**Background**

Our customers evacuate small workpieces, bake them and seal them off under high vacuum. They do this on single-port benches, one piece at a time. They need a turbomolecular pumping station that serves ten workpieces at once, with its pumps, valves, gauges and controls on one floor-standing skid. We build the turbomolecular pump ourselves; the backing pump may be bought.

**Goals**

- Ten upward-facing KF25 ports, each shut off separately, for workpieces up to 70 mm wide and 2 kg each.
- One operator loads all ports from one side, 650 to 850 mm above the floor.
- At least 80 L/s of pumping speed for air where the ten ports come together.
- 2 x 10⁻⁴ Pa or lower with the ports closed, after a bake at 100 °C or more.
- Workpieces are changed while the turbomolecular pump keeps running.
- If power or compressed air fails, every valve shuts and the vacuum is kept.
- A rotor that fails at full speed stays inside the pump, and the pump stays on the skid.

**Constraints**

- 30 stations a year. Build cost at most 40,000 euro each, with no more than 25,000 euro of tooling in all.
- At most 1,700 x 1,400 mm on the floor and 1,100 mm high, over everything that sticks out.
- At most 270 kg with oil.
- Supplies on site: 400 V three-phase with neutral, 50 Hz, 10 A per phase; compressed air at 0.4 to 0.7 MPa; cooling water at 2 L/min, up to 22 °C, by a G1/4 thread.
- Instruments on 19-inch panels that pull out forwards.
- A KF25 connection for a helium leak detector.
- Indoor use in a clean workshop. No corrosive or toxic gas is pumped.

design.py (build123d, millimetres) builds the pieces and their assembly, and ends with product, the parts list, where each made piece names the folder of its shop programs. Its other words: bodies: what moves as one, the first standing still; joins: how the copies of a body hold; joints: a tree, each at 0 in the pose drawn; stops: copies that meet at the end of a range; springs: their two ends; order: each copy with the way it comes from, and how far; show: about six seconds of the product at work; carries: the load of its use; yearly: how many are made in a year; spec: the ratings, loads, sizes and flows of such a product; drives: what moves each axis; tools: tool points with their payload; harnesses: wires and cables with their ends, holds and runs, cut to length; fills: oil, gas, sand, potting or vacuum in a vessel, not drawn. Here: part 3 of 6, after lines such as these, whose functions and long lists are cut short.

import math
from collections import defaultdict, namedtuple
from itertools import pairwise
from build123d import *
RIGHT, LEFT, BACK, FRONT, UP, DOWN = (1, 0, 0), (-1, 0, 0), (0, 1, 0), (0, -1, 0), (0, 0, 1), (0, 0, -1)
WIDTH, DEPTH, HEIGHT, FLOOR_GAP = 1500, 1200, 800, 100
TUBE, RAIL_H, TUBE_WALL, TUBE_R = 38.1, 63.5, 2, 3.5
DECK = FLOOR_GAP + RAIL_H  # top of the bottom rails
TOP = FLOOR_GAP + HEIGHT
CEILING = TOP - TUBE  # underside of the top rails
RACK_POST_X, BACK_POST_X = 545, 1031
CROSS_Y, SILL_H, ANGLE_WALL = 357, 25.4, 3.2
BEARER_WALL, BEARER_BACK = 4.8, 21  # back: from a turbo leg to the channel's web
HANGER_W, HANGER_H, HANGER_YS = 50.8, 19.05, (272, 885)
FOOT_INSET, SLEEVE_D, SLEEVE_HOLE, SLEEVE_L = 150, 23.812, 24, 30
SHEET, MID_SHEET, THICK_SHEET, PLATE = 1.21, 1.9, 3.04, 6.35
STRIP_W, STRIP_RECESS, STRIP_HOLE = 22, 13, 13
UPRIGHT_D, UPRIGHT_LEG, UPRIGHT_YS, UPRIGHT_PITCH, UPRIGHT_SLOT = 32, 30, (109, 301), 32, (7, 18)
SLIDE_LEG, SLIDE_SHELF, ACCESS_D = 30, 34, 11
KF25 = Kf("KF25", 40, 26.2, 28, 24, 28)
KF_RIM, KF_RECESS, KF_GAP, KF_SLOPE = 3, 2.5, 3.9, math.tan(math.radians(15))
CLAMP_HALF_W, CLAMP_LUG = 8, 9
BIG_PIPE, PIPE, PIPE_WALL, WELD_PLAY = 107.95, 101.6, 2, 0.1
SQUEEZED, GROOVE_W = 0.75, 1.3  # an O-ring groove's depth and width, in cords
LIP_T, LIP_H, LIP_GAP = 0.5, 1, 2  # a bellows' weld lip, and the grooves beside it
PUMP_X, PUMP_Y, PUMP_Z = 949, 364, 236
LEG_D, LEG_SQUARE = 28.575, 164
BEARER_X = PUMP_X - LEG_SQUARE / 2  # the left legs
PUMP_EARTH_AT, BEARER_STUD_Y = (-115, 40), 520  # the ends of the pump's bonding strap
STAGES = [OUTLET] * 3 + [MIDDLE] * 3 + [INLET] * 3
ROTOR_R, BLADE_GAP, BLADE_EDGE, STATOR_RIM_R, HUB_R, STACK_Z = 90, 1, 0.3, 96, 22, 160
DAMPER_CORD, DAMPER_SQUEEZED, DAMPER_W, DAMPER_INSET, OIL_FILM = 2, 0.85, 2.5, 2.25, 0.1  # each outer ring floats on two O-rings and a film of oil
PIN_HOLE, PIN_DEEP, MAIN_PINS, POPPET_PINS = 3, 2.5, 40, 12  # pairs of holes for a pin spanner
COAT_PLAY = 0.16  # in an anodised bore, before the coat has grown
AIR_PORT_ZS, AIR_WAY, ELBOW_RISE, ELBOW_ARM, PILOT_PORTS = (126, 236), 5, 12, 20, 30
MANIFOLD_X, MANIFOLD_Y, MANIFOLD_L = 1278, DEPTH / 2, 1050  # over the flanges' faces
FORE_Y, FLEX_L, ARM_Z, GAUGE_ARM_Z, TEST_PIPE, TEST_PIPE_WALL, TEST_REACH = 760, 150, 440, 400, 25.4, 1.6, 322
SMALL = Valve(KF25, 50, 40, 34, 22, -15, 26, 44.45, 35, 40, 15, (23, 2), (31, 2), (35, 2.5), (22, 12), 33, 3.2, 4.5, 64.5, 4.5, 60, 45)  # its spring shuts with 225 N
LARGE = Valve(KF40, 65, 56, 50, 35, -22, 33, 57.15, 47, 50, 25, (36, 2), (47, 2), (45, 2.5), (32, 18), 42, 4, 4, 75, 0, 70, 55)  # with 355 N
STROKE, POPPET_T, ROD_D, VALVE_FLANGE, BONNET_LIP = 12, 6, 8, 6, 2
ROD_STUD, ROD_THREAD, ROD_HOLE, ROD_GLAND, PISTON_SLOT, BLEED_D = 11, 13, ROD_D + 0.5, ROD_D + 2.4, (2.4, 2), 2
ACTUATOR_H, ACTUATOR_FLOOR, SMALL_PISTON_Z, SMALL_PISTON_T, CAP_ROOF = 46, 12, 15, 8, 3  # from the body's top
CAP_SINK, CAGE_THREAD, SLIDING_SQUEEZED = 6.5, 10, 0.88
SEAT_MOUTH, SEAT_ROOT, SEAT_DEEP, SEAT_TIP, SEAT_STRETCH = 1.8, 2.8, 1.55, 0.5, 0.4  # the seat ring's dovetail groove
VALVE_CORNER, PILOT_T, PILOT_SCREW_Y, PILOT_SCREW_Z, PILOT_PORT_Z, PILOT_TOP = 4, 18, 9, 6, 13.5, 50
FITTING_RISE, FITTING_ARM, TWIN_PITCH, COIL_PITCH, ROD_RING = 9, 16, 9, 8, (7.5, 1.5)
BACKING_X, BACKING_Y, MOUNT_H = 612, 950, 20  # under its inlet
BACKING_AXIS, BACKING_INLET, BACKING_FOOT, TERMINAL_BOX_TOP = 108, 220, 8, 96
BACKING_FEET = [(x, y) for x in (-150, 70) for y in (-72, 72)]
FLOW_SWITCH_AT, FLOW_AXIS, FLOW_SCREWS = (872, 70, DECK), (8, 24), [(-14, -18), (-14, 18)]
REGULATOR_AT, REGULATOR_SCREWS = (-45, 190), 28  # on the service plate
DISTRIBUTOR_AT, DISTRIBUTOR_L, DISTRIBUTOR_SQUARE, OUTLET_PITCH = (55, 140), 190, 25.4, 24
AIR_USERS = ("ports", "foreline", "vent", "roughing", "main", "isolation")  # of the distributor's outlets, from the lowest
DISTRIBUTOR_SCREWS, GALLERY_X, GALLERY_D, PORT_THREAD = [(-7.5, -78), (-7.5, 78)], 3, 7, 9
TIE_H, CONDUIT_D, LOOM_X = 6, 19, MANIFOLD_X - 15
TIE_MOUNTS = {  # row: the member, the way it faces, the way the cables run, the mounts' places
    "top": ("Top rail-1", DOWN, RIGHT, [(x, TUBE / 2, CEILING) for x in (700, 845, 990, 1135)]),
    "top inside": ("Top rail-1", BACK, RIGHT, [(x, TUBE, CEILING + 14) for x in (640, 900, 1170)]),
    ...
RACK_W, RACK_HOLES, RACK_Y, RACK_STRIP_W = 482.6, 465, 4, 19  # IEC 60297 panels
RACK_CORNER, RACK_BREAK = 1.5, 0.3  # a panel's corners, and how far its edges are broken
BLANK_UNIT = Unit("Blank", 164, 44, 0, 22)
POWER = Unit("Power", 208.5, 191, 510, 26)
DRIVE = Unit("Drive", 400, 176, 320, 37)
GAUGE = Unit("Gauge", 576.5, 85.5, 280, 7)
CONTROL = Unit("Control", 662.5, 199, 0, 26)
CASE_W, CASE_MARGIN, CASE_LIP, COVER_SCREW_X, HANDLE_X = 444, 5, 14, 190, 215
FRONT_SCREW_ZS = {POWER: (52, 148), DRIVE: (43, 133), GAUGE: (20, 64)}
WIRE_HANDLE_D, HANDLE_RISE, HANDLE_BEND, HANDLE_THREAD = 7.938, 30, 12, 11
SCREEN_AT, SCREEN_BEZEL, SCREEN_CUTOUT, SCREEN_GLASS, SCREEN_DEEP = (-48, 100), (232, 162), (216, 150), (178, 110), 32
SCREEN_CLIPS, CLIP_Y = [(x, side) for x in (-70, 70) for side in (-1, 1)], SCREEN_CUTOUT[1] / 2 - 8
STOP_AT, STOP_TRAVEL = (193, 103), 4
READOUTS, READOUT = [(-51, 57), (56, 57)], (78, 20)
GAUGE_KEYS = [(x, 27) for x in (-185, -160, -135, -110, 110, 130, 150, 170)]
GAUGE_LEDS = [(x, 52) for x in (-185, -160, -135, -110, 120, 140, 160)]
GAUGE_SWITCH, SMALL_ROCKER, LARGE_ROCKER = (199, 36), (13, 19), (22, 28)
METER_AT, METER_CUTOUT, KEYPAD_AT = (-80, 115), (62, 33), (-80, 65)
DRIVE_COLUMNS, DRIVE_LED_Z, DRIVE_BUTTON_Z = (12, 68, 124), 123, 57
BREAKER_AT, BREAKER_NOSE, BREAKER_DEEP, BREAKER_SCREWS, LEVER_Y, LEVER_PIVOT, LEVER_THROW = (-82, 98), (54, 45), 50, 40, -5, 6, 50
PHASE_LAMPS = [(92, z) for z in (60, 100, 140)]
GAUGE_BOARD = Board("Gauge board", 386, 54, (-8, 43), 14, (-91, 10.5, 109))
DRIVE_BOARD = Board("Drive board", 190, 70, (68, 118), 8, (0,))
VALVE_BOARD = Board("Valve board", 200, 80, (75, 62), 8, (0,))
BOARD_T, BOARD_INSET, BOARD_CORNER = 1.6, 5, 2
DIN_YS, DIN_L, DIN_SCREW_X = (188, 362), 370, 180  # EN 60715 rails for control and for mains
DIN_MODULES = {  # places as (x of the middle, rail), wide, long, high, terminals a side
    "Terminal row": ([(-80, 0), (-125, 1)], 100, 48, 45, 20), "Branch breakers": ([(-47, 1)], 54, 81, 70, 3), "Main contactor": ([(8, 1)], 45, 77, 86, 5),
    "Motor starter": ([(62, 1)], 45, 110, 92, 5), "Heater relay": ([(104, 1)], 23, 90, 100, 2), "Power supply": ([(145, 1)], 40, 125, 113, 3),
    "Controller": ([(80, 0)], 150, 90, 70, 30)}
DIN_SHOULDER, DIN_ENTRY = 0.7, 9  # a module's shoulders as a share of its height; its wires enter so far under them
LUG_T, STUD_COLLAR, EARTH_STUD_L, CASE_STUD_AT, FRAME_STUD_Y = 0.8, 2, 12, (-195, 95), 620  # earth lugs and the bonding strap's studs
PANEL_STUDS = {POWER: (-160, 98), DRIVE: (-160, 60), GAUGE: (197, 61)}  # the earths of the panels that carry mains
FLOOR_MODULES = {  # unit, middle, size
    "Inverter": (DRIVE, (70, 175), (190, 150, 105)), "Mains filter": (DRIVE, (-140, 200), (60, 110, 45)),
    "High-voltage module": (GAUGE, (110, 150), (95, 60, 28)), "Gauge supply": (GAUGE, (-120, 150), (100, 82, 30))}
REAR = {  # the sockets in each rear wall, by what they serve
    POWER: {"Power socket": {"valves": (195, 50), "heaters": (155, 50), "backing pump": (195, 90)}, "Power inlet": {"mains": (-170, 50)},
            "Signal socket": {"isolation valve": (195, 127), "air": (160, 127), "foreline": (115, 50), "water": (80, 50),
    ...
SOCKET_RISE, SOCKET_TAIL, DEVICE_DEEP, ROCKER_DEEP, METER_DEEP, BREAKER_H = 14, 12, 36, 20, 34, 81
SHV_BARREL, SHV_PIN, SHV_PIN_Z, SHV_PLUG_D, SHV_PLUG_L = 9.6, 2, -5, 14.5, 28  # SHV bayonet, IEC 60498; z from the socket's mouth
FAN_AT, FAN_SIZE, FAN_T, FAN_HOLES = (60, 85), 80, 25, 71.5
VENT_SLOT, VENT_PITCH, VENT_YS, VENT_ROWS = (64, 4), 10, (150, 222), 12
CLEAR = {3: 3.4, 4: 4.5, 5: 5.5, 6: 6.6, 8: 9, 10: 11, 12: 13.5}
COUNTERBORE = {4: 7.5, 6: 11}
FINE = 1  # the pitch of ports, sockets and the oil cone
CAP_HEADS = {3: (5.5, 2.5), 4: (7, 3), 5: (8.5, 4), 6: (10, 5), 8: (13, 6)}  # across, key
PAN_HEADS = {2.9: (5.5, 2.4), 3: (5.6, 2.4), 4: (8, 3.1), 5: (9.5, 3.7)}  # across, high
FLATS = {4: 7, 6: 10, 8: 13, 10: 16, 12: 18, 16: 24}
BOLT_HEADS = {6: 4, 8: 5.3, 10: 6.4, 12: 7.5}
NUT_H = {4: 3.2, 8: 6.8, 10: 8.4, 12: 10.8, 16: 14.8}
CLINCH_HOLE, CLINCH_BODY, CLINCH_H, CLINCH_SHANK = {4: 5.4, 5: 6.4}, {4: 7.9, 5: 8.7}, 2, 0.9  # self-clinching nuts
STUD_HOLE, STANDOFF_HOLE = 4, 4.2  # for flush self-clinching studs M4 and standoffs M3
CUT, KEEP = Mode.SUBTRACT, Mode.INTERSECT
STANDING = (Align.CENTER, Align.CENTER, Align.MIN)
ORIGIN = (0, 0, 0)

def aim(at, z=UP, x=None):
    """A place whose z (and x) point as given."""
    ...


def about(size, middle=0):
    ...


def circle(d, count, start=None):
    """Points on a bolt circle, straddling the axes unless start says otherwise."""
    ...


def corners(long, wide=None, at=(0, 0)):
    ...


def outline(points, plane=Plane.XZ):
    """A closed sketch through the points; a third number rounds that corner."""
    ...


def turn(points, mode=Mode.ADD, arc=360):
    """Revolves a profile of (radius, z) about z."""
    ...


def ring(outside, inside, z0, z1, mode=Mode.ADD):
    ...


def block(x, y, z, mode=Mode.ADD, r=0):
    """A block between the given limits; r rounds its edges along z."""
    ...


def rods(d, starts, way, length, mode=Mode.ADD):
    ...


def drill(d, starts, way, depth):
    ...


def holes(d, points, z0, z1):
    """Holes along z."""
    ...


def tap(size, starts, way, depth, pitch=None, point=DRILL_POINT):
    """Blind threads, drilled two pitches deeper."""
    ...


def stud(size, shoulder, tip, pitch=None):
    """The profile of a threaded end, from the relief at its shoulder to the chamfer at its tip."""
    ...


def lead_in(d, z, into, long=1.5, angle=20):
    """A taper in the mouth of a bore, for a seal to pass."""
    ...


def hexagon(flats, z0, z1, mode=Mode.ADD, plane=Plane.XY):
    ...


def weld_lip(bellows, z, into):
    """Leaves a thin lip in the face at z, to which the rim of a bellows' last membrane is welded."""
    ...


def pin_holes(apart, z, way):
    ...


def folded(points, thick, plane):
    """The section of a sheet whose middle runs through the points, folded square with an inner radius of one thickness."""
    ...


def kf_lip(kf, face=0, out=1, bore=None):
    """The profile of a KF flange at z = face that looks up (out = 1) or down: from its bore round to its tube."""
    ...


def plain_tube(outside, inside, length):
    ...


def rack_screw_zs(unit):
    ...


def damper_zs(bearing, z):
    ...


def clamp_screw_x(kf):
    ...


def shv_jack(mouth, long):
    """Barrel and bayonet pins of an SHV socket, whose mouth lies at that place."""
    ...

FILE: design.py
def make_main_pilot_coil():
    with BuildPart() as coil:
        block((-42, -4), about(22), (-100, -48), r=3)
        block((-70, -42), about(21), (-100, -72), r=3)
        rods(14, [(-23, 0, -100)], DOWN, 6)
    return coil.part


def make_brass_elbow():
    """Swivel elbow with M10 x 1 threads toward -z and +x."""
    with BuildPart() as elbow:
        turn([(0, -7), (5, -7), (5, 0), (8, 0), (8, ELBOW_RISE + 8), (0, ELBOW_RISE + 8)])
        hexagon(14, ELBOW_RISE + 8, ELBOW_RISE + 12)
        rods(14, [(0, 0, ELBOW_RISE)], RIGHT, ELBOW_RISE)
        rods(10, [(ELBOW_RISE, 0, ELBOW_RISE)], RIGHT, 7)
        holes(6, [(0, 0)], -7, ELBOW_RISE + 4)
        drill(5, [(0, 0, ELBOW_RISE)], RIGHT, ELBOW_RISE + 7)
    return elbow.part


# ---------------------------------------------------------------- Pieces: bellows-sealed angle valves, KF25 and KF40
def body_screws(v):
    """Two screws on one diagonal hold the actuator on the body."""
    return corners(v.screws)[::3]


def cage_screws(v):
    """Two on the other keep cap and spring on the cylinder, and stay in their threads until the spring is slack."""
    return corners(v.screws)[1:3]


def valve_body(v):
    """Its seat is faced after the side port is welded in."""
    under = v.top - VALVE_FLANGE
    with BuildPart() as body:
        turn([*kf_lip(v.kf, -v.reach, -1, v.throat), (v.kf.tube / 2, v.seat - 14), (v.body / 2, v.seat - 9), (v.body / 2, v.top), (v.throat / 2, v.top)])
        block(about(v.square), about(v.square), (under, v.top), r=VALVE_CORNER)
        turn([(0, v.seat), (v.chamber / 2, v.seat), (v.chamber / 2, v.top - 1), (v.chamber / 2 + 0.5, v.top), (0, v.top)], CUT)
        drill(v.kf.tube + WELD_PLAY, [ORIGIN], RIGHT, v.body)
        holes(4, body_screws(v), under, v.top)
    return body.part


def valve_stub(v):
    """Side port along z from the body's axis (y), coped to its chamber."""
    with BuildPart() as stub:
        turn([*kf_lip(v.kf, v.reach), (v.kf.tube / 2, 0), (v.kf.bore / 2, 0)])
        drill(v.chamber, [(0, -v.body, 0)], BACK, 2 * v.body)
    return stub.part


def seat_groove_d(v):
    return sum(v.seat_ring) + SEAT_STRETCH


def valve_poppet(v):
    """No wider than its seal needs, so that the gas passes all round it. The ring is stretched into a dovetail groove."""
    middle, r, shoulder, back = seat_groove_d(v) / 2, (ROD_D - COAT_PLAY) / 2, v.top + SMALL_PISTON_Z, v.seat + POPPET_T
    rim, flank = middle + SEAT_ROOT / 2 + 0.9, [(SEAT_MOUTH / 2, 0), (SEAT_ROOT / 2, SEAT_DEEP - SEAT_TIP), (SEAT_ROOT / 2, SEAT_DEEP)]
    with BuildPart() as poppet:
        turn([(0, v.seat), (rim, v.seat), (rim, back - LIP_H - 1), (rim - 1, back - LIP_H), (v.bellows[0] / 2, back - LIP_H), (v.bellows[0] / 2, back), (r, back, 1),
              (r, shoulder - 1), (r - 0.3, shoulder), *stud(6, shoulder, shoulder + ROD_STUD), (0, shoulder + ROD_STUD)])
        turn([(middle + side * half, v.seat + deep) for side in (1, -1) for half, deep in flank[::side]], CUT)
        weld_lip(v.bellows, back, -1)
        pin_holes(POPPET_PINS, v.seat, UP)
    return poppet.part


def bellows_length(v):
    return v.top - VALVE_FLANGE - v.seat - POPPET_T


def lip_recess(v):
    return v.chamber + 4.1


def valve_bonnet(v):
    """z = 0 bears on the body's top."""
    spigot, lip = v.chamber / 2 - 0.05, (lip_recess(v) - COAT_PLAY) / 2
    with BuildPart() as bonnet:
        turn([(ROD_HOLE / 2, -VALVE_FLANGE), (spigot, -VALVE_FLANGE), (spigot, 0), (lip, 0), (lip, BONNET_LIP), (ROD_HOLE / 2, BONNET_LIP)])
        ring(v.chamber, v.bonnet_ring[0], *about(GROOVE_W * v.bonnet_ring[1], -VALVE_FLANGE / 2), CUT)
        weld_lip(v.bellows, -VALVE_FLANGE, 1)
    return bonnet.part


def valve_cylinder(v):
    """z = 0 lies on the body's top; the pilot sits on the -x face."""
    face = -v.square / 2
    with BuildPart() as cylinder:
        block(about(v.square), about(v.square), (0, ACTUATOR_H), r=VALVE_CORNER)
        holes(v.bore, [(0, 0)], ACTUATOR_FLOOR, ACTUATOR_H)
        lead_in(v.bore, ACTUATOR_H, -1, 1, 30)
        holes(ROD_D, [(0, 0)], 0, ACTUATOR_FLOOR)
        holes(ROD_GLAND, [(0, 0)], BONNET_LIP, BONNET_LIP + 2)  # rod seal
        holes(lip_recess(v), [(0, 0)], 0, BONNET_LIP)
        holes(CLEAR[4], body_screws(v), 0, ACTUATOR_H)
        holes(CLEAR[4], cage_screws(v), 0, ACTUATOR_H - CAGE_THREAD)
        holes(4, cage_screws(v), 0, ACTUATOR_H)
        drill(BLEED_D, [(face, 0, PILOT_PORT_Z)], RIGHT, 8)
        tap(3, [(face, y, PILOT_SCREW_Z) for y in about(2 * PILOT_SCREW_Y)], RIGHT, 8)
    return cylinder.part


def spring_length(v):
    return ACTUATOR_H + v.cap_h - CAP_ROOF - SMALL_PISTON_Z - SMALL_PISTON_T + v.well


def spring_well(v):
    """Outside and inside of the spring's seat in the piston"""
    return v.spring + 0.6, v.spring - 2 * (v.wire + 0.5)


def valve_piston(v):
    """Screwed on the stem; its boss guides the spring and stops on the cap."""
    rim, top = (v.bore - COAT_PLAY) / 2, SMALL_PISTON_T - v.well + spring_length(v) - STROKE
    boss = v.spring / 2 - v.wire - 1
    with BuildPart() as piston:
        turn([(0, 0), (rim - 0.4, 0), (rim, 1), (rim, SMALL_PISTON_T), (boss, SMALL_PISTON_T), (boss, top - 0.5), (boss - 0.5, top), (0, top)])
        tap(6, [ORIGIN], UP, ROD_THREAD)
        if v.well:
            ring(*spring_well(v), SMALL_PISTON_T - v.well, SMALL_PISTON_T, CUT)
        ring(v.bore, v.bore - 2 * SLIDING_SQUEEZED * v.piston_ring[1], *about(GROOVE_W * v.piston_ring[1], SMALL_PISTON_T / 2), CUT)
        block(about(v.bore), about(PISTON_SLOT[0]), (top - PISTON_SLOT[1], top), CUT)  # screwdriver slot
    return piston.part


def spring_room(v):
    return v.spring + 2


def valve_cap(v):
    with BuildPart() as cap:
        block(about(v.square), about(v.square), (0, v.cap_h), r=VALVE_CORNER)
        holes(spring_room(v), [(0, 0)], 0, v.cap_h - CAP_ROOF)
        holes(BLEED_D, [(0, 0)], 0, v.cap_h)  # vents the spring's room
        with Locations(*[(x, y, v.cap_h) for x, y in corners(v.screws)]):
            CounterBoreHole(CLEAR[4] / 2, COUNTERBORE[4] / 2, CAP_SINK, v.cap_h)
    return cap.part


def make_kf25_valve_body():
    return valve_body(SMALL)


def make_kf25_valve_stub():
    return valve_stub(SMALL)


def make_kf25_valve_poppet():
    return valve_poppet(SMALL)


def make_kf25_valve_bonnet():
    return valve_bonnet(SMALL)


def make_kf25_valve_cylinder():
    return valve_cylinder(SMALL)


def make_kf25_valve_piston():
    return valve_piston(SMALL)


def make_kf25_valve_cap():
    return valve_cap(SMALL)


def make_kf25_valve_bellows():
    return plain_tube(*SMALL.bellows, bellows_length(SMALL))


def make_kf25_valve_spring():
    return plain_tube(SMALL.spring, SMALL.spring - 2 * SMALL.wire, spring_length(SMALL))


def make_kf40_valve_body():
    return valve_body(LARGE)


def make_kf40_valve_stub():
    return valve_stub(LARGE)


def make_kf40_valve_poppet():
    return valve_poppet(LARGE)


def make_kf40_valve_bonnet():
    return valve_bonnet(LARGE)


def make_kf40_valve_cylinder():
    return valve_cylinder(LARGE)


def make_kf40_valve_piston():
    return valve_piston(LARGE)


def make_kf40_valve_cap():
    return valve_cap(LARGE)


def make_kf40_valve_bellows():
    return plain_tube(*LARGE.bellows, bellows_length(LARGE))


def make_kf40_valve_spring():
    return plain_tube(LARGE.spring, LARGE.spring - 2 * LARGE.wire, spring_length(LARGE))


def make_pilot_valve():
    """3/2 solenoid valve; x = 0 lies on the actuator."""
    with BuildPart() as pilot:
        block((-PILOT_T, 0), about(26), (1, 22), r=1.5)
        block((-PILOT_T, -1), about(22), (22, PILOT_TOP - 4), r=4)
        rods(11, [(-PILOT_T / 2, 0, PILOT_TOP - 4)], UP, 4)
        drill(CLEAR[3], [(0, y, PILOT_SCREW_Z) for y in about(2 * PILOT_SCREW_Y)], LEFT, PILOT_T)
        drill(5, [(-PILOT_T, 0, PILOT_PORT_Z)], RIGHT, 6)
        drill(2, [(0, 0, PILOT_PORT_Z)], LEFT, PILOT_T)
    return pilot.part


def make_pilot_elbow(mouths):
    """M5 swivel elbow with one or two push-in mouths toward +x."""
    starts = [(0, y, FITTING_RISE) for y in (about(TWIN_PITCH) if mouths == 2 else (0,))]
    with BuildPart() as elbow:
        turn([(0, -4), (2.5, -4), (2.5, 0), (5, 0), (5, FITTING_RISE + 6), (0, FITTING_RISE + 6)])
        rods(9.4, starts, RIGHT, FITTING_ARM)
        holes(2.5, [(0, 0)], -4, FITTING_RISE + 2)
        block((-1.5, 3), about(TWIN_PITCH * (mouths - 1) + 2), about(2, FITTING_RISE), CUT)
        drill(2.5, [(1, y, z) for _, y, z in starts], RIGHT, FITTING_ARM)
    return elbow.part


# ---------------------------------------------------------------- Pieces: backing pump, air and water
def make_backing_pump():
    """Two-stage vane pump: foot, finned oil box with sight glass and mist filter, and the KF25 inlet over the origin."""
    with BuildPart() as pump:
        block((-165, 85), about(170), (0, BACKING_FOOT), r=12)
        block((-150, 70), about(90), (BACKING_FOOT, 45))
        with BuildSketch(Plane.YZ.offset(-180)):
            with Locations((0, BACKING_AXIS)):
                RectangleRounded(112, 150, 22)
                with GridLocations(1, 16, 1, 7):
                    Rectangle(126, 5)
        extrude(amount=145)
        with BuildSketch(Plane.YZ.offset(-35)):
            with Locations((0, BACKING_AXIS + 3)):
                RectangleRounded(126, 162, 16)
        extrude(amount=75)
        rods(118, [(40, 0, BACKING_AXIS)], RIGHT, 45)
        rods(34, [(-180, 0, BACKING_AXIS)], LEFT, 4)
        rods(18, [(-180, 0, 50)], LEFT, 8)
        rods(22, [(-155, 0, BACKING_AXIS + 70)], UP, 16)
        rods(28, [(-95, 0, BACKING_AXIS + 70)], UP, 25)
        rods(64, [(-95, 0, BACKING_AXIS + 95)], UP, 80)
        turn([*kf_lip(KF25, BACKING_INLET), (KF25.tube / 2, 180), (KF25.bore / 2, 180)])
        holes(KF25.bore, [(0, 0)], 160, BACKING_INLET - KF_RECESS)
        holes(CLEAR[8], BACKING_FEET, 0, BACKING_FOOT)
    return pump.part


def make_backing_motor():
    """Finned motor along z from its flange, with the fan's cowl; y points up."""
    with BuildPart() as motor:
        turn([(0, 0), (66, 0), (66, 10), (58, 10), (58, 115), (68, 115), (68, 160), (60, 170), (0, 170)])
        with BuildSketch(Plane.XY.offset(10)):
            with PolarLocations(61, 24):
                Rectangle(10, 3)
        extrude(amount=105)
        holes(112, [(0, 0)], 130, 167)
        holes(14.1, [(0, 0)], 5, 130)
        holes(59, [(0, 0)], 24, 98)
        with BuildSketch(Plane.XY.offset(167)):
            with PolarLocations(36, 14):
                SlotOverall(34, 6)
        extrude(amount=3, mode=CUT)
        block(about(84), (56, 100), (14, 112), CUT)
    return motor.part


def make_backing_terminal_box():
    with BuildPart() as box:
        block(about(84), (56, TERMINAL_BOX_TOP), (14, 112), r=4)
    return box.part


def make_backing_rotor():
    with BuildPart() as rotor:
        turn([(0, 6), (7, 6), (7, 26), (29, 26), (29, 96), (7, 96), (7, 135), (50, 135), (50, 138), (13, 138), (13, 160), (0, 160)])
        with BuildSketch(Plane.XY.offset(138)):
            with PolarLocations(30, 7):
                Rectangle(38, 2)
        extrude(amount=20)
    return rotor.part


def make_rubber_mount():
    with BuildPart() as mount:
        turn([(0, -PLATE), (4, -PLATE), (4, 0), (15, 0), (13, MOUNT_H / 2), (15, MOUNT_H), (4, MOUNT_H), (4, MOUNT_H - 10), (0, MOUNT_H - 10)])
    return mount.part


def make_flow_switch():
    """Brass water inlet with its flow switch; water runs along +y."""
    x, z = FLOW_AXIS
    along = Plane((x, 0, z), x_dir=RIGHT, z_dir=BACK)
    with BuildPart() as switch:
        block((-20, 12), about(48), (0, 4), r=3)
        block((-2, 12), about(22), (4, z))
        rods(21, [(x, -52, z)], BACK, 82)
        hexagon(24, -48, -34, plane=along)
        hexagon(24, 18, 30, plane=along)
        hexagon(19, 8, 24, plane=Plane((x, 0, z + 4), x_dir=BACK, z_dir=LEFT))
        rods(13, [(x, 0, z + 4)], LEFT, 56)
        drill(8, [(x, -52, z)], BACK, 82)
        drill(13.16, [(x, -52, z)], BACK, 12)  # G1/4 inlet
        drill(10, [(x, 30, z)], FRONT, 9)
        holes(CLEAR[4], FLOW_SCREWS, 0, 4)
    return switch.part


def make_straight_fitting():
    with BuildPart() as fitting:
        turn([(0, -7), (5, -7), (5, 0), (6.5, 0), (6.5, 17), (5, 17), (5, 19), (6.5, 19), (6.5, ELBOW_ARM), (0, ELBOW_ARM)])
        hexagon(14, 0, 12)
        holes(5, [(0, 0)], -7, ELBOW_ARM)
    return fitting.part


def make_elbow_fitting():
    with BuildPart() as fitting:
        turn([(0, -7), (5, -7), (5, 0), (6.5, 0), (6.5, ELBOW_RISE + 5), (4.5, ELBOW_RISE + 7), (0, ELBOW_RISE + 7)])
        hexagon(14, 0, 5)
        rods(11, [(0, 0, ELBOW_RISE)], RIGHT, ELBOW_ARM)
        holes(5, [(0, 0)], -7, ELBOW_RISE + 3)
        drill(4, [(0, 0, ELBOW_RISE)], RIGHT, ELBOW_ARM)
    return fitting.part


def make_screw_plug():
    with BuildPart() as plug:
        turn([(0, -8), (5, -8), (5, 0), (7, 0), (7, 3), (0, 3)])
        hexagon(5, -2, 3, CUT)
    return plug.part


def make_filter_regulator():
    """y points up and z = 0 lies on the service plate; air comes in by the plug at -x."""
    with BuildPart() as regulator:
        block(about(2 * REGULATOR_SCREWS + 12), (10, 40), (0, 2), r=3)
        block(about(42), about(40), (2, 46), r=4)
        rods(36, [(0, -20, 24)], FRONT, 70)
        rods(10, [(0, -90, 24)], FRONT, 14)
        rods(30, [(0, 20, 24)], BACK, 48)
        rods(40, [(0, 0, 46)], UP, 18)
        rods(12, [(-21, 0, 24)], LEFT, 30)
        drill(10, [(21, 0, 24)], LEFT, 9)
        drill(6, [(21, 0, 24)], LEFT, 72)
        holes(CLEAR[4], [(x, 32) for x in about(2 * REGULATOR_SCREWS)], 0, 2)
    return regulator.part


def outlet_ys():
    return [(k - (len(AIR_USERS) - 1) / 2) * OUTLET_PITCH for k in range(len(AIR_USERS))]


def make_air_distributor():
    """Bar with a gallery along y: the inlet at its top, the pressure switch at its foot, outlets in its face; all M10 x 1."""
    mid, end = DISTRIBUTOR_SQUARE / 2, DISTRIBUTOR_L / 2
    with BuildPart() as bar:
        block(about(DISTRIBUTOR_SQUARE), about(DISTRIBUTOR_L), (0, DISTRIBUTOR_SQUARE))
        drill(GALLERY_D, [(GALLERY_X, -end, mid)], BACK, DISTRIBUTOR_L)
        for y, way in ((-end, BACK), (end, FRONT)):
            tap(10, [(GALLERY_X, y, mid)], way, PORT_THREAD, FINE)
        tap(10, [(GALLERY_X, y, DISTRIBUTOR_SQUARE) for y in outlet_ys()], DOWN, PORT_THREAD, FINE)
        holes(CLEAR[4], DISTRIBUTOR_SCREWS, 0, DISTRIBUTOR_SQUARE)
    return bar.part


def make_pressure_switch():
    with BuildPart() as switch:
        turn([(0, -7), (5, -7), (5, 0), (10, 0), (10, 26), (0, 26)])
        hexagon(22, 0, 9)
    return switch.part


def make_tie_mount():
    with BuildPart() as mount:
        block(about(24), about(18), (0, 2), r=2)
        block(about(10), about(9), (2, TIE_H))
        block(about(5), about(9), (2, 4), CUT)
    return mount.part


# ---------------------------------------------------------------- Pieces: rack (what sits in a panel has z = 0 on its face, z outward and y up)
def panel_holes(d, points, y=0, thick=THICK_SHEET):
    drill(d, [(x, y, z) for x, z in points], FRONT, thick)


def floor_holes(d, points):
    holes(d, points, CASE_MARGIN, CASE_MARGIN + SHEET)


def panel_window(at, size):
    block(about(size[0], at[0]), (-THICK_SHEET, 0), about(size[1], at[1]), CUT)


def front_screws(unit):
    return [(x, z) for x in about(2 * HANDLE_X) for z in FRONT_SCREW_ZS[unit]]


def board_holes(board, at=None):
    x, y = at or board.at
    return [(x + post, row) for post in (*about(board.long - 2 * BOARD_INSET), *board.posts) for row in about(board.wide - 2 * BOARD_INSET, y)]


def rack_plate(unit):
    with BuildSketch(Plane.XZ) as sketch:
        with Locations((0, unit.high / 2)):
            RectangleRounded(RACK_W, unit.high, RACK_CORNER)
        with Locations(*[(x, z) for x in about(RACK_HOLES) for z in rack_screw_zs(unit)]):
            SlotOverall(9, 6, mode=CUT)
    extrude(sketch.sketch, THICK_SHEET)
    if unit.deep:
        panel_holes(CLEAR[4], front_screws(unit))
        panel_holes(STUD_HOLE, [PANEL_STUDS[unit]])


def make_blank_panel():
    with BuildPart() as panel:
        rack_plate(BLANK_UNIT)
    return panel.part


def make_power_panel():
    with BuildPart() as panel:
        rack_plate(POWER)
        panel_window(BREAKER_AT, [size + 0.4 for size in BREAKER_NOSE])
        panel_holes(CLEAR[4], [(x, BREAKER_AT[1]) for x in about(2 * BREAKER_SCREWS, BREAKER_AT[0])])
        panel_holes(16.2, PHASE_LAMPS)
    return panel.part


def make_drive_panel():
    with BuildPart() as panel:
        rack_plate(DRIVE)
        panel_window(METER_AT, METER_CUTOUT)
        panel_window(KEYPAD_AT, (22, 4))  # for the keypad's tail
        panel_window((DRIVE_COLUMNS[2], DRIVE_BUTTON_Z), LARGE_ROCKER)
        panel_holes(16.2, [(x, DRIVE_BUTTON_Z) for x in DRIVE_COLUMNS[:2]])
        panel_holes(5.3, [(x, DRIVE_LED_Z) for x in DRIVE_COLUMNS])
        panel_holes(STANDOFF_HOLE, board_holes(DRIVE_BOARD))
    return panel.part


def make_gauge_panel():
    with BuildPart() as panel:
        rack_plate(GAUGE)
        for at in READOUTS:
            panel_window(at, READOUT)
        panel_window(GAUGE_SWITCH, SMALL_ROCKER)
        panel_holes(7.5, GAUGE_KEYS)
        panel_holes(3.3, GAUGE_LEDS)
        panel_holes(STANDOFF_HOLE, board_holes(GAUGE_BOARD))
    return panel.part


def make_control_panel():
    with BuildPart() as panel:
        rack_plate(CONTROL)
        panel_window(SCREEN_AT, SCREEN_CUTOUT)
        panel_holes(16.2, [STOP_AT])
    return panel.part


def case_tray(unit, front_hole=CLEAR[4]):
    """Front frame, floor and rear wall in one, with two lips for the cover."""
    mid, low, high = SHEET / 2, CASE_MARGIN + SHEET / 2, unit.high - CASE_MARGIN - 1.5 * SHEET
    way = [(CASE_LIP, high), (mid, high), (mid, low), (unit.deep - mid, low), (unit.deep - mid, high), (unit.deep - CASE_LIP, high)]
    extrude(folded(way, SHEET, Plane.YZ), CASE_W / 2, both=True)
    block(about(2 * HANDLE_X - 13), (0, SHEET), (CASE_MARGIN + 7, unit.high - CASE_MARGIN - 8), CUT)
    panel_holes(front_hole, front_screws(unit), SHEET, SHEET)
    holes(2.2, cover_screws(unit), high - SHEET, high + SHEET)
    for kind, uses in REAR[unit].items():
        panel_holes(22.2 if kind.startswith("Power") else 16.2, uses.values(), unit.deep, SHEET)
    floor_holes(STUD_HOLE, [earth_stud(unit)])
    for name, (home, middle, _) in FLOOR_MODULES.items():
        if home == unit:
            floor_holes(CLEAR[4], module_screws(name, middle))


def cover_screws(unit):
    return [(x, y) for x in about(2 * COVER_SCREW_X) for y in (CASE_LIP - 5, unit.deep - CASE_LIP + 5)]


def earth_stud(unit):
    return 25 - CASE_W / 2, unit.deep - 40


def module_screws(name, at=(0, 0)):
    wide, long, _ = FLOOR_MODULES[name][2]
    points = corners(wide - 16, long - 16, at)
    return points if wide > 150 else points[::3]


def rail_studs():
    return [(x, y) for x in about(2 * DIN_SCREW_X) for y in DIN_YS]


def make_power_tray():
    with BuildPart() as tray:
        case_tray(POWER)
        floor_holes(STUD_HOLE, rail_studs())
        floor_holes(STANDOFF_HOLE, board_holes(VALVE_BOARD))
    return tray.part


def make_drive_tray():
    grille = [(FAN_AT[0] + x, FAN_AT[1] + z) for d, count in ((22, 6), (44, 12), (66, 18)) for x, z in circle(d, count)]
    with BuildPart() as tray:
        case_tray(DRIVE)
        panel_holes(8, grille, DRIVE.deep, SHEET)
        panel_holes(CLEAR[4], corners(FAN_HOLES, at=FAN_AT), DRIVE.deep, SHEET)
    return tray.part


def make_gauge_tray():
    with BuildPart() as tray:
        case_tray(GAUGE, CLINCH_HOLE[4])
    return tray.part


def vents(ys, z, rows):
    with BuildSketch(Plane.YZ) as slots:
        with Locations(*[(y, z) for y in ys]):
            with GridLocations(1, VENT_PITCH, 1, rows):
                SlotOverall(*VENT_SLOT)
    extrude(slots.sketch, CASE_W, both=True, mode=CUT)


def make_power_side():
    """Wall that is spot-welded on the tray's floor; x = 0 is its outside, and y = 0 its middle."""
    mid, high = SHEET / 2, POWER.high - 2 * CASE_MARGIN - 3 * SHEET - 0.5
    with BuildPart() as side:
        extrude(folded([(mid, high), (mid, mid), (CASE_LIP, mid)], SHEET, Plane.XZ), POWER.deep / 2 - 2.5 * SHEET, both=True)
        vents((-140, 0, 140), 78, 6)
    return side.part


def case_cover(unit, low=CASE_MARGIN + 1, vented=False):
    side, top = (CASE_W + SHEET) / 2 + 0.3, unit.high - CASE_MARGIN - SHEET / 2
    with BuildPart() as cover:
        extrude(folded([(-side, low), (-side, top), (side, top), (side, low)], SHEET, Plane.XZ.offset(-0.5)), unit.deep - 0.5, dir=BACK)
        holes(CLEAR[3], cover_screws(unit), top - SHEET, top + SHEET)
        if vented:
            vents(VENT_YS, unit.high / 2, VENT_ROWS)
    return cover.part


def make_power_cover():
    return case_cover(POWER, low=POWER.high - CASE_MARGIN - 20)


def make_drive_cover():
    return case_cover(DRIVE, vented=True)


def make_gauge_cover():
    return case_cover(GAUGE)


def make_wire_handle():
    """Bent rod, tapped M4 at both ends."""
    low, high = about(FRONT_SCREW_ZS[POWER][1] - FRONT_SCREW_ZS[POWER][0])
    with BuildPart() as handle:
        with BuildLine(Plane.YZ) as way:
            FilletPolyline((low, 0), (low, HANDLE_RISE), (high, HANDLE_RISE), (high, 0), radius=HANDLE_BEND)
        with BuildSketch():
            with Locations((0, low)):
                Circle(WIRE_HANDLE_D / 2)
        sweep(path=way.line)
        holes(4, [(0, low), (0, high)], 0, HANDLE_THREAD)
    return handle.part


def make_bow_handle():
    apart = FRONT_SCREW_ZS[DRIVE][1] - FRONT_SCREW_ZS[DRIVE][0]
    with BuildPart() as handle:
        with BuildSketch(Plane.YZ):
            RectangleRounded(apart + 20, 2 * HANDLE_RISE + 14, 24)
            RectangleRounded(apart - 16, 2 * HANDLE_RISE - 8, 12, mode=CUT)
        extrude(amount=8, both=True)
        fillet(handle.faces().filter_by(Axis.X).edges(), 3)
        split(bisect_by=Plane.XY)
        holes(4, [(0, y) for y in about(apart)], 0, 11)
    return handle.part


def make_touch_screen():
    with BuildPart() as screen:
        block(*[about(size) for size in SCREEN_BEZEL], (0, 5), r=4)
        chamfer(screen.edges().group_by(Axis.Z)[-1], 1.5)
        block(*[about(size - 1) for size in SCREEN_CUTOUT], (-SCREEN_DEEP, 0), r=3)
        with BuildSketch(Plane.XY.offset(5)):
            Rectangle(*[size + 8.5 for size in SCREEN_GLASS])
        extrude(amount=-3, taper=45, mode=CUT)
        holes(4, [(x, side * CLIP_Y) for x, side in SCREEN_CLIPS], -SCREEN_DEEP, 8 - SCREEN_DEEP)
    return screen.part


def make_screen_glass():
    with BuildPart() as glass:
        block(*[about(size) for size in SCREEN_GLASS], (2, 3))
    return glass.part


def make_screen_clip():
    """Screwed to the screen's back at z = 0; its foot bears on the panel."""
    with BuildPart() as clip:
        block(about(14), (-6, 14), (-3, 0))
        block(about(14), (9, 14), (0, SCREEN_DEEP - THICK_SHEET))
        holes(CLEAR[4], [(0, 0)], -3, 0)
    return clip.part


def make_stop_switch():
    with BuildPart() as switch:
        turn([(0, -38), (7, -38), (7, -14), (8, -14), (8, 0), (11, 0), (11, 6), (4.05, 6), (4.05, -6), (0, -6)])
    return switch.part

def make_stop_button():
    under = 6 + STOP_TRAVEL
    with BuildPart() as button:
        turn([(0, -1), (4, -1), (4, under), (12, under), (12, under + 10), (0, under + 10)])
        fillet(button.edges().group_by(Axis.Z)[-1], 4)
    return button.part


def make_round_device(rise):
    """Lamp or push button for a hole of 16."""
    with BuildPart() as device:
        turn([(0, -DEVICE_DEEP), (7, -DEVICE_DEEP), (7, -14), (8, -14), (8, 0), (10.5, 0), (10.5, 4), (9, 4), (9, rise), (0, rise)])
        fillet(device.edges().group_by(Axis.Z)[-1], 2.5)
    return device.part


def snap_case(cutout, deep, bezel, proud):
    """Case that snaps into a panel's window, with a barb at top and bottom."""
    wide, high = cutout
    block(about(wide + 2 * bezel), about(high + 2 * bezel), (0, proud), r=1)
    block(about(wide - 0.2), about(high - 0.2), (-deep, 0))
    barbs = [(-high / 2 - 0.4, -THICK_SHEET), (high / 2 + 0.4, -THICK_SHEET), (high / 2 - 0.1, -THICK_SHEET - 1.5), (0.1 - high / 2, -THICK_SHEET - 1.5)]
    extrude(outline(barbs, Plane.YZ), wide / 4, both=True)


def make_rocker_switch(cutout):
    half = cutout[1] / 2 - 2
    with BuildPart() as switch:
        snap_case(cutout, ROCKER_DEEP, 1.5, 2)
        extrude(outline([(-half, 2), (half, 2), (half, 6), (0, 3.5), (-half, 3)], Plane.YZ), cutout[0] / 2 - 1.5, both=True)
    return switch.part


def make_speed_meter():
    with BuildPart() as meter:
        snap_case(METER_CUTOUT, METER_DEEP, 3, 4)
        block(about(METER_CUTOUT[0] - 10), about(METER_CUTOUT[1] - 13), (2.5, 4), CUT)
    return meter.part


def make_meter_glass():
    with BuildPart() as glass:
        block(about(METER_CUTOUT[0] - 10), about(METER_CUTOUT[1] - 13), (2.5, 3.5))
    return glass.part


def make_readout_window():
    with BuildPart() as window:
        snap_case(READOUT, THICK_SHEET + 1.5, 1, 1)
        block(*[about(size - 2.4) for size in READOUT], (-6, 0), CUT)
    return window.part


def make_keypad():
    with BuildPart() as keypad:
        block(about(62), about(52), (0, 0.6), r=3)
        with BuildSketch(Plane.XY.offset(0.6)):
            with GridLocations(19, 16, 3, 3):
                RectangleRounded(12, 9, 2)
        extrude(amount=0.8)
    return keypad.part


def make_gauge_key():
    """Tact switch with its cap, standing on the board."""
    with BuildPart() as key:
        block(about(6), about(6), (0, 4))
        turn([(0, 4), (1.7, 4), (1.7, 9), (3.5, 9), (3.5, GAUGE_BOARD.standoff + 1.5), (0, GAUGE_BOARD.standoff + 1.5)])
    return key.part


def make_led(d, high):
    with BuildPart() as led:
        turn([(0, 0), (d / 2 + 0.4, 0), (d / 2 + 0.4, 1), (d / 2, 1), (d / 2, high), (0, high)])
        fillet(led.edges().group_by(Axis.Z)[-1], 0.4 * d)
    return led.part


def make_main_breaker():
    wide, high = BREAKER_NOSE
    with BuildPart() as breaker:
        block(about(wide), about(BREAKER_H), (-THICK_SHEET - BREAKER_DEEP, -THICK_SHEET))
        block(about(wide), about(high), (-THICK_SHEET, LEVER_PIVOT + 2))
        drill(12.2, [(2 - wide / 2, LEVER_Y, LEVER_PIVOT)], RIGHT, wide - 4)
        for x in about(wide / 3):  # seams between the poles
            block(about(0.6, x), about(high), (LEVER_PIVOT + 1.5, LEVER_PIVOT + 2), CUT)
    return breaker.part


def make_breaker_lever():
    """Three toggles on one bar, turning about x."""
    wide = BREAKER_NOSE[0] - 4.2
    with BuildPart() as lever:
        rods(12, [(-wide / 2, 0, 0)], RIGHT, wide)
        with GridLocations(BREAKER_NOSE[0] / 3, 1, 3, 1):
            Box(9, 4, 13, align=STANDING)
        block(about(wide), about(6), (12, 17))
    return lever.part


def make_breaker_bracket():
    """Hat that holds the breaker against the panel's back, z = 0."""
    side, mid, end = BREAKER_NOSE[0] / 2 + 2, -SHEET / 2, BREAKER_SCREWS + 8
    with BuildPart() as bracket:
        extrude(folded([(-end, mid), (-side, mid), (-side, mid - BREAKER_DEEP), (side, mid - BREAKER_DEEP), (side, mid), (end, mid)], SHEET, Plane.XZ), 17.5, both=True)
        holes(CLINCH_HOLE[4], [(x, 0) for x in about(2 * BREAKER_SCREWS)], -SHEET, 0)
    return bracket.part


def make_din_rail():
    half = [(13.5, 0), (13.5, 6.5), (17.5, 6.5), (17.5, 7.5), (12.5, 7.5), (12.5, 1)]
    with BuildPart() as rail:
        extrude(outline(half + [(-y, z) for y, z in reversed(half)], Plane.YZ), DIN_L / 2, both=True)
        holes(CLEAR[4], [(x, 0) for x in about(2 * DIN_SCREW_X)], 0, 1)
    return rail.part


def terminal_xs(name):
    _, wide, *_, count = DIN_MODULES[name]
    return [wide * ((k + 0.5) / count - 0.5) for k in range(count)]


def make_din_module(name):
    """Stepped case with a row of terminal screws on each shoulder; its foot snaps over the rail, which stands on z = 0."""
    _, wide, long, high, _ = DIN_MODULES[name]
    shoulder = DIN_SHOULDER * high
    half = [(17.55, 7.5), (17.55, 6.5), (17, 6.5), (18, 3), (long / 2, 3), (long / 2, shoulder), (long / 2 - 13, shoulder), (long / 2 - 13, high)]
    with BuildPart() as module:
        extrude(outline(half + [(-y, z) for y, z in reversed(half)], Plane.YZ), wide / 2, both=True)
        holes(3.5, [(x, y) for x in terminal_xs(name) for y in about(long - 13)], shoulder - 3, shoulder)
    return module.part


def make_floor_module(name):
    wide, long, high = FLOOR_MODULES[name][2]
    with BuildPart() as module:
        block(about(wide), about(long), (0, high), r=2)
        if name == "Inverter":  # its heat sink
            with Locations((0, 0, 12)):
                with GridLocations(10, 1, 15, 1):
                    Box(7, long, 32, align=STANDING, mode=CUT)
        holes(4, module_screws(name), 0, 9)
    return module.part


def make_case_fan():
    with BuildPart() as fan:
        block(about(FAN_SIZE), about(FAN_SIZE), (0, FAN_T), r=4)
        ring(FAN_SIZE - 4, 32, 0, FAN_T, CUT)
        with PolarLocations(27, 7):
            with Locations(Pos(0, 0, FAN_T / 2) * Rot(X=45)):
                Box(24, 1.2, 18)
        holes(4, corners(FAN_HOLES), 0, FAN_T)
    return fan.part


def make_socket(thread, barrel):
    with BuildPart() as socket:
        turn([(0, -SOCKET_TAIL), (thread / 2, -SOCKET_TAIL), (thread / 2, 0), (thread / 2 + 2.5, 0), (thread / 2 + 2.5, 3), (barrel / 2, 3),
              (barrel / 2, SOCKET_RISE), (0, SOCKET_RISE)])
    return socket.part


def make_shv_socket():
    with BuildPart() as socket:
        add(make_socket(16, SHV_BARREL))
        shv_jack(Pos(0, 0, SOCKET_RISE), SOCKET_RISE)
    return socket.part


def make_shv_plug():
    """Its sleeve passes the socket's pins in two slots, and locks behind them with a quarter turn."""
    mouth, over_pins = SHV_PIN_Z - 4, SHV_BARREL + 2.2
    with BuildPart() as shv:
        turn([(0, 0), (SHV_BARREL / 2 + 0.05, 0), (SHV_BARREL / 2 + 0.05, mouth), (SHV_PLUG_D / 2, mouth), (SHV_PLUG_D / 2, 10), (5.5, 10), (4, SHV_PLUG_L), (0, SHV_PLUG_L)])
        ring(over_pins, SHV_BARREL, *about(SHV_PIN, SHV_PIN_Z), CUT)
        block(about(over_pins), about(SHV_PIN + 0.4), (mouth, SHV_PIN_Z), CUT)
    return shv.part


def make_earth_stud():
    with BuildPart() as pin:
        turn([(0, 0), (4.5, 0), (4.5, STUD_COLLAR), (2, STUD_COLLAR), (2, EARTH_STUD_L), (0, EARTH_STUD_L)])
    return pin.part


def bare_board(board):
    with BuildPart() as card:
        block(about(board.long), about(board.wide), (0, BOARD_T), r=BOARD_CORNER)
        holes(3.2, board_holes(board, (0, 0)), 0, BOARD_T)
    return card.part


def make_gauge_board():
    return bare_board(GAUGE_BOARD)


def make_drive_board():
    return bare_board(DRIVE_BOARD)


def make_valve_board():
    return bare_board(VALVE_BOARD)


# ---------------------------------------------------------------- Pieces: standard parts
def shank(d, length):
    return [(0, -length), (0.4 * d, -length), (d / 2, 0.1 * d - length), (d / 2, 0)]


def make_cap_screw(d, length):
    across, key = CAP_HEADS[d]
    with BuildPart() as screw:
        turn([*shank(d, length), (across / 2, 0), (across / 2, 0.9 * d), (across / 2 - 0.1 * d, d), (0, d)])
        hexagon(key, 0.45 * d, d, CUT)
    return screw.part


def make_pan_screw(d, length):
    across, high = PAN_HEADS[d]
    with BuildPart() as screw:
        turn([*shank(d, length), (across / 2, 0), (across / 2, 0.45 * high), (0.3 * across, high), (0, high)])
        with Locations(*[Pos(0, 0, high / 2) * Rot(Z=angle) for angle in (0, 90)]):
            Box(across / 2, 0.2 * d, high, align=STANDING, mode=CUT)
    return screw.part


def make_hex_bolt(d, length):
    with BuildPart() as bolt:
        turn([*shank(d, length), (0, 0)])
        hexagon(FLATS[d], 0, BOLT_HEADS[d])
    return bolt.part


def make_set_screw(d, length):
    with BuildPart() as screw:
        turn([*shank(d, length), (0, 0)])
        hexagon(d / 2, -d / 2, 0, CUT)
    return screw.part


def make_threaded_rod(d, length):
    with BuildPart() as rod:
        turn([*shank(d, length), (0, 0)])
    return rod.part


def make_nut(d, high=None, flats=None):
    with BuildPart() as nut:
        hexagon(flats or FLATS[d], 0, high or NUT_H[d])
        Hole(d / 2)
    return nut.part


def make_clinch_nut(d):
    with BuildPart() as nut:
        ring(CLINCH_BODY[d], d, 0, CLINCH_H)
        ring(CLINCH_HOLE[d], d, -CLINCH_SHANK, 0)
    return nut.part


def make_clinch_stud(d, length):
    with BuildPart() as pin:
        turn([(0, 0), *[(r, -z) for r, z in reversed(shank(d, length))]])
    return pin.part


def make_o_ring(bore, cord):
    with BuildPart() as o_ring:
        Torus((bore + cord) / 2, cord / 2)
    return o_ring.part


# ---------------------------------------------------------------- Places, joins and order of assembly
places = defaultdict(list)  # piece: where its copies stand
bodies = {"frame": []}
sockets, pilots, mounts = defaultdict(dict), {}, {}  # the copies that cables and hoses reach, by rack unit, valve and row
earths, air_outlets, shv_plugs = {}, {}, {}  # the copies that bonding straps, air hoses and the high-voltage cable end on
wired_after = {}  # by unit: the last copy that goes in before its wires
order, joins, joints, stops, springs, drives = [], [], [], [], [], []


def point(frame, at=ORIGIN):
    return [round(v, 3) for v in (frame * Pos(at)).position]


def heading(frame, way=UP):
    return [round(v, 6) for v in (frame * Pos(way)).position - frame.position]


def copy(name, at):
    places[name].append(at)
    return f"{name}-{len(places[name])}"


def step(steps, names, way=None, travel=0, **words):
    steps.append({"put": list(names), **({"from": list(way), "travel": travel} if travel else {}), **words})


def put(steps, name, at, travel=0, way=None, **words):
    """Places one copy, or a list of them, as the next step. They come from their own +z unless way says otherwise."""
    spots = at if isinstance(at, list) else [at]
    names = [copy(name, spot) for spot in spots]
    step(steps, names, way or heading(spots[0]), travel, **words)
    return names if isinstance(at, list) else names[0]


def group(steps, name):
    """Opens a sub-assembly and gives its steps."""
    steps.append({"group": name, "steps": []})
    return steps[-1]["steps"]


def place_of(name):
    piece, number = name.rsplit("-", 1)
    return places[piece][int(number) - 1]


def join(how, names, *others):
    joins.extend([name, other, how] for name in (names if isinstance(names, list) else [names]) for other in others)
    return names


def o_ring_name(size):
    return f"O-ring {size[0]:g}x{size[1]:g}"


def face_ring(steps, size, frame, z, into, travel=30):
    """Lays an O-ring in the groove that face_groove cuts."""
    return put(steps, o_ring_name(size), frame * Pos(0, 0, z + into * SQUEEZED * size[1] / 2), travel, heading(frame, (0, 0, -into)))


def kf_seal(steps, kf, face):
    """Lays ring and O-ring on a flange (z outward, x toward the clamp's screw), and gives the place of the face that meets it."""
    middle = face * Pos(0, 0, KF_GAP / 2)
    put(steps, f"{kf.name} centring ring", middle, 15)
    put(steps, o_ring_name((kf.ring, 5)), middle, 15)
    return face * Pos(0, 0, KF_GAP)


def kf_clamp(steps, kf, face, *flanges, in_row=False):
    """In a row of ports the jaws come down between the neighbours before they close."""
    middle = face * Pos(0, 0, KF_GAP / 2)
    for name, side in (("clamp jaw", 1), ("clamp tapped jaw", -1)):
        legs = [(0, 23 * side, 0), (-110, 0, 0)] if in_row else [(0, 70 * side, 0)]
        join("clamp", put(steps, f"{kf.name} {name}", middle, path=[heading(middle, leg) for leg in legs]), *flanges)
    put(steps, "Wing screw", middle * aim((clamp_screw_x(kf), CLAMP_LUG, 0), BACK), 22 if in_row else 70)


def kf_fit(steps, kf, face, flange, name, turned=Rot()):
    """Clamps a blank, gauge or filter on a flange."""
    part = put(steps, name, kf_seal(steps, kf, face) * turned, 12, heading(face))
    kf_clamp(steps, kf, face, flange, part)
    return part


def fit_shv_plug(socket, mouth):
    at = place_of(socket) * mouth
    shv_plugs[socket] = put(order, "SHV plug", at, 20, turn={"at": point(at), "axis": heading(at), "angle": 90})


def build_frame():
    """MIG-welded in a jig, then powder-coated."""
    half, low, high = TUBE / 2, FLOOR_GAP + RAIL_H / 2, TOP - TUBE / 2

    def rectangle(long, short, z):
        front = put(order, long, Pos(WIDTH / 2, half, z), 100 * bool(order))
        sides = put(order, short, [Pos(half, DEPTH / 2, z) * Rot(Z=-90), Pos(WIDTH - half, DEPTH / 2, z) * Rot(Z=90)], 100)
        back = put(order, long, Pos(WIDTH / 2, DEPTH - half, z) * Rot(Z=180), 100)
        join("weld", sides, front, back)
        return front, back, *sides

    front, back, left, _ = bottom = rectangle("Bottom rail", "Bottom side rail", low)
    feet = corners(WIDTH - 2 * FOOT_INSET, DEPTH - TUBE, (WIDTH / 2, DEPTH / 2))
    for sleeve, rail in zip(put(order, "Foot sleeve", [Pos(x, y, FLOOR_GAP - 2) for x, y in feet], 40, DOWN), [front, back] * 2):
        join("weld", sleeve, rail)
    bearers = join("weld", put(order, "Bearer", [Pos(x - BEARER_BACK, TUBE, DECK) for x in about(LEG_SQUARE, PUMP_X)], 100), front, back)
    cross = join("weld", put(order, "Cross member", Pos(TUBE, CROSS_Y, DECK - half), 100), left, bearers[0])
    sill = join("weld", put(order, "Rack sill", Pos(RACK_POST_X, TUBE, DECK - SILL_H / 2), 100), front, cross)
    join("weld", put(order, "Pump tray", Pos(BACKING_X, BACKING_Y, DECK), 50), back, bearers[0])
    join("weld", put(order, "Foreline bridge", Pos(PUMP_X, FORE_Y, DECK), 50), *bearers)
    join("weld", put(order, "Service plate", SERVICE, 50, UP), back)
    stands = corners(WIDTH - TUBE, DEPTH - TUBE, (WIDTH / 2, DEPTH / 2)) + [(RACK_POST_X, half), (BACK_POST_X, DEPTH - half)]
    posts = put(order, "Post", [Pos(x, y, DECK) for x, y in stands], 50)
    uprights = put(order, "Rack upright", [side * Pos(0, y, DECK) for side in RACK_SIDES for y in about(UPRIGHT_YS[1] - UPRIGHT_YS[0])], 50)
    top = rectangle("Top rail", "Top side rail", high)
    angle = join("weld", put(order, "Top angle", Pos(RACK_POST_X - half, TUBE, CEILING), 60), *top[:2])
    join("weld", put(order, "Hanger rail", Pos(MANIFOLD_X, TUBE, CEILING + HANGER_H / 2), 60), *top[:2])
    for k, post in enumerate(posts):
        join("weld", post, bottom[k % 2], top[k % 2])
    join("weld", uprights[:2], left, top[2])
    join("weld", uprights[2:], sill, angle)
    inset = STRIP_RECESS + THICK_SHEET / 2
    strips = [(posts[4], RACK_POST_X + half, inset, 0), (posts[2], WIDTH - TUBE, inset, 180), (posts[2], WIDTH - inset, TUBE, 90),
              (posts[3], WIDTH - inset, DEPTH - TUBE, -90), (posts[3], WIDTH - TUBE, DEPTH - inset, 180), (posts[5], BACK_POST_X + half, DEPTH - inset, 0),
              (posts[5], BACK_POST_X - half, DEPTH - inset, 180), (posts[1], TUBE, DEPTH - inset, 0), (posts[1], inset, DEPTH - TUBE, -90),
              (uprights[0], inset, UPRIGHT_YS[1] + half, 90)]
    ears = [(posts[0], TUBE, RACK_Y + THICK_SHEET / 2, 0), (posts[4], RACK_POST_X - half, RACK_Y + THICK_SHEET / 2, 180)]
    for name, rows in (("Panel strip", strips), ("Rack strip", ears)):
        for post, x, y, turned in rows:
            at = Pos(x, y, DECK) * Rot(Z=turned)
            join("weld", put(order, name, at, 40, heading(at, RIGHT)), post)
    put(order, "Thin nut M16", [Pos(x, y, FLOOR_GAP - 10) for x, y in feet], 20, DOWN)
    for x, y in feet:
        step(order, [copy("Foot stud", Pos(x, y, 0)), copy("Foot pad", Pos(x, y, 0))], DOWN, 70)
    earths["frame"] = join("weld", put(order, "Earth stud", aim((TUBE, FRAME_STUD_Y, low), RIGHT), 20), left)
    earths["bearer"] = join("weld", put(order, "Earth stud", Pos(BEARER_X, BEARER_STUD_Y, DECK), 20), bearers[0])
    for row, (member, faces, along, spots) in TIE_MOUNTS.items():
        mounts[row] = join("glue", put(order, "Tie mount", [aim(at, faces, along) for at in spots], 40), member)
    for unit in (POWER, DRIVE):
        for hand, side in zip(("left", "right"), RACK_SIDES):
            name, at = f"{hand} {unit.name.lower()} runner", side * Pos(0, 0, unit.z + CASE_MARGIN - MID_SHEET) * Rot(Z=180)
            bolts = [at * aim((-MID_SHEET, y, SLIDE_LEG - 10), LEFT) for y in about(UPRIGHT_YS[1] - UPRIGHT_YS[0])]
            steps = group(order, name)
            runner = put(steps, f"{hand} {unit.name} slide".capitalize(), at)
            join("press", put(steps, "Clinch nut M5", [bolt * aim((0, 0, -2 * MID_SHEET), DOWN) for bolt in bolts], 10), runner)
            step(order, [f"@{name}"], heading(at, RIGHT), 30)
            put(order, "Pan screw M5x8", bolts, 50)


def fit_dampers(steps, bearing, z):
    for middle in damper_zs(bearing, z):
        put(steps, o_ring_name((bearing[1], DAMPER_CORD)), PUMP * Pos(0, 0, middle), 20)


def stage_levels():
    return [PUMP * Pos(0, 0, STACK_Z + sum(2 * (s.high + BLADE_GAP) for s in STAGES[:k])) for k in range(len(STAGES))]
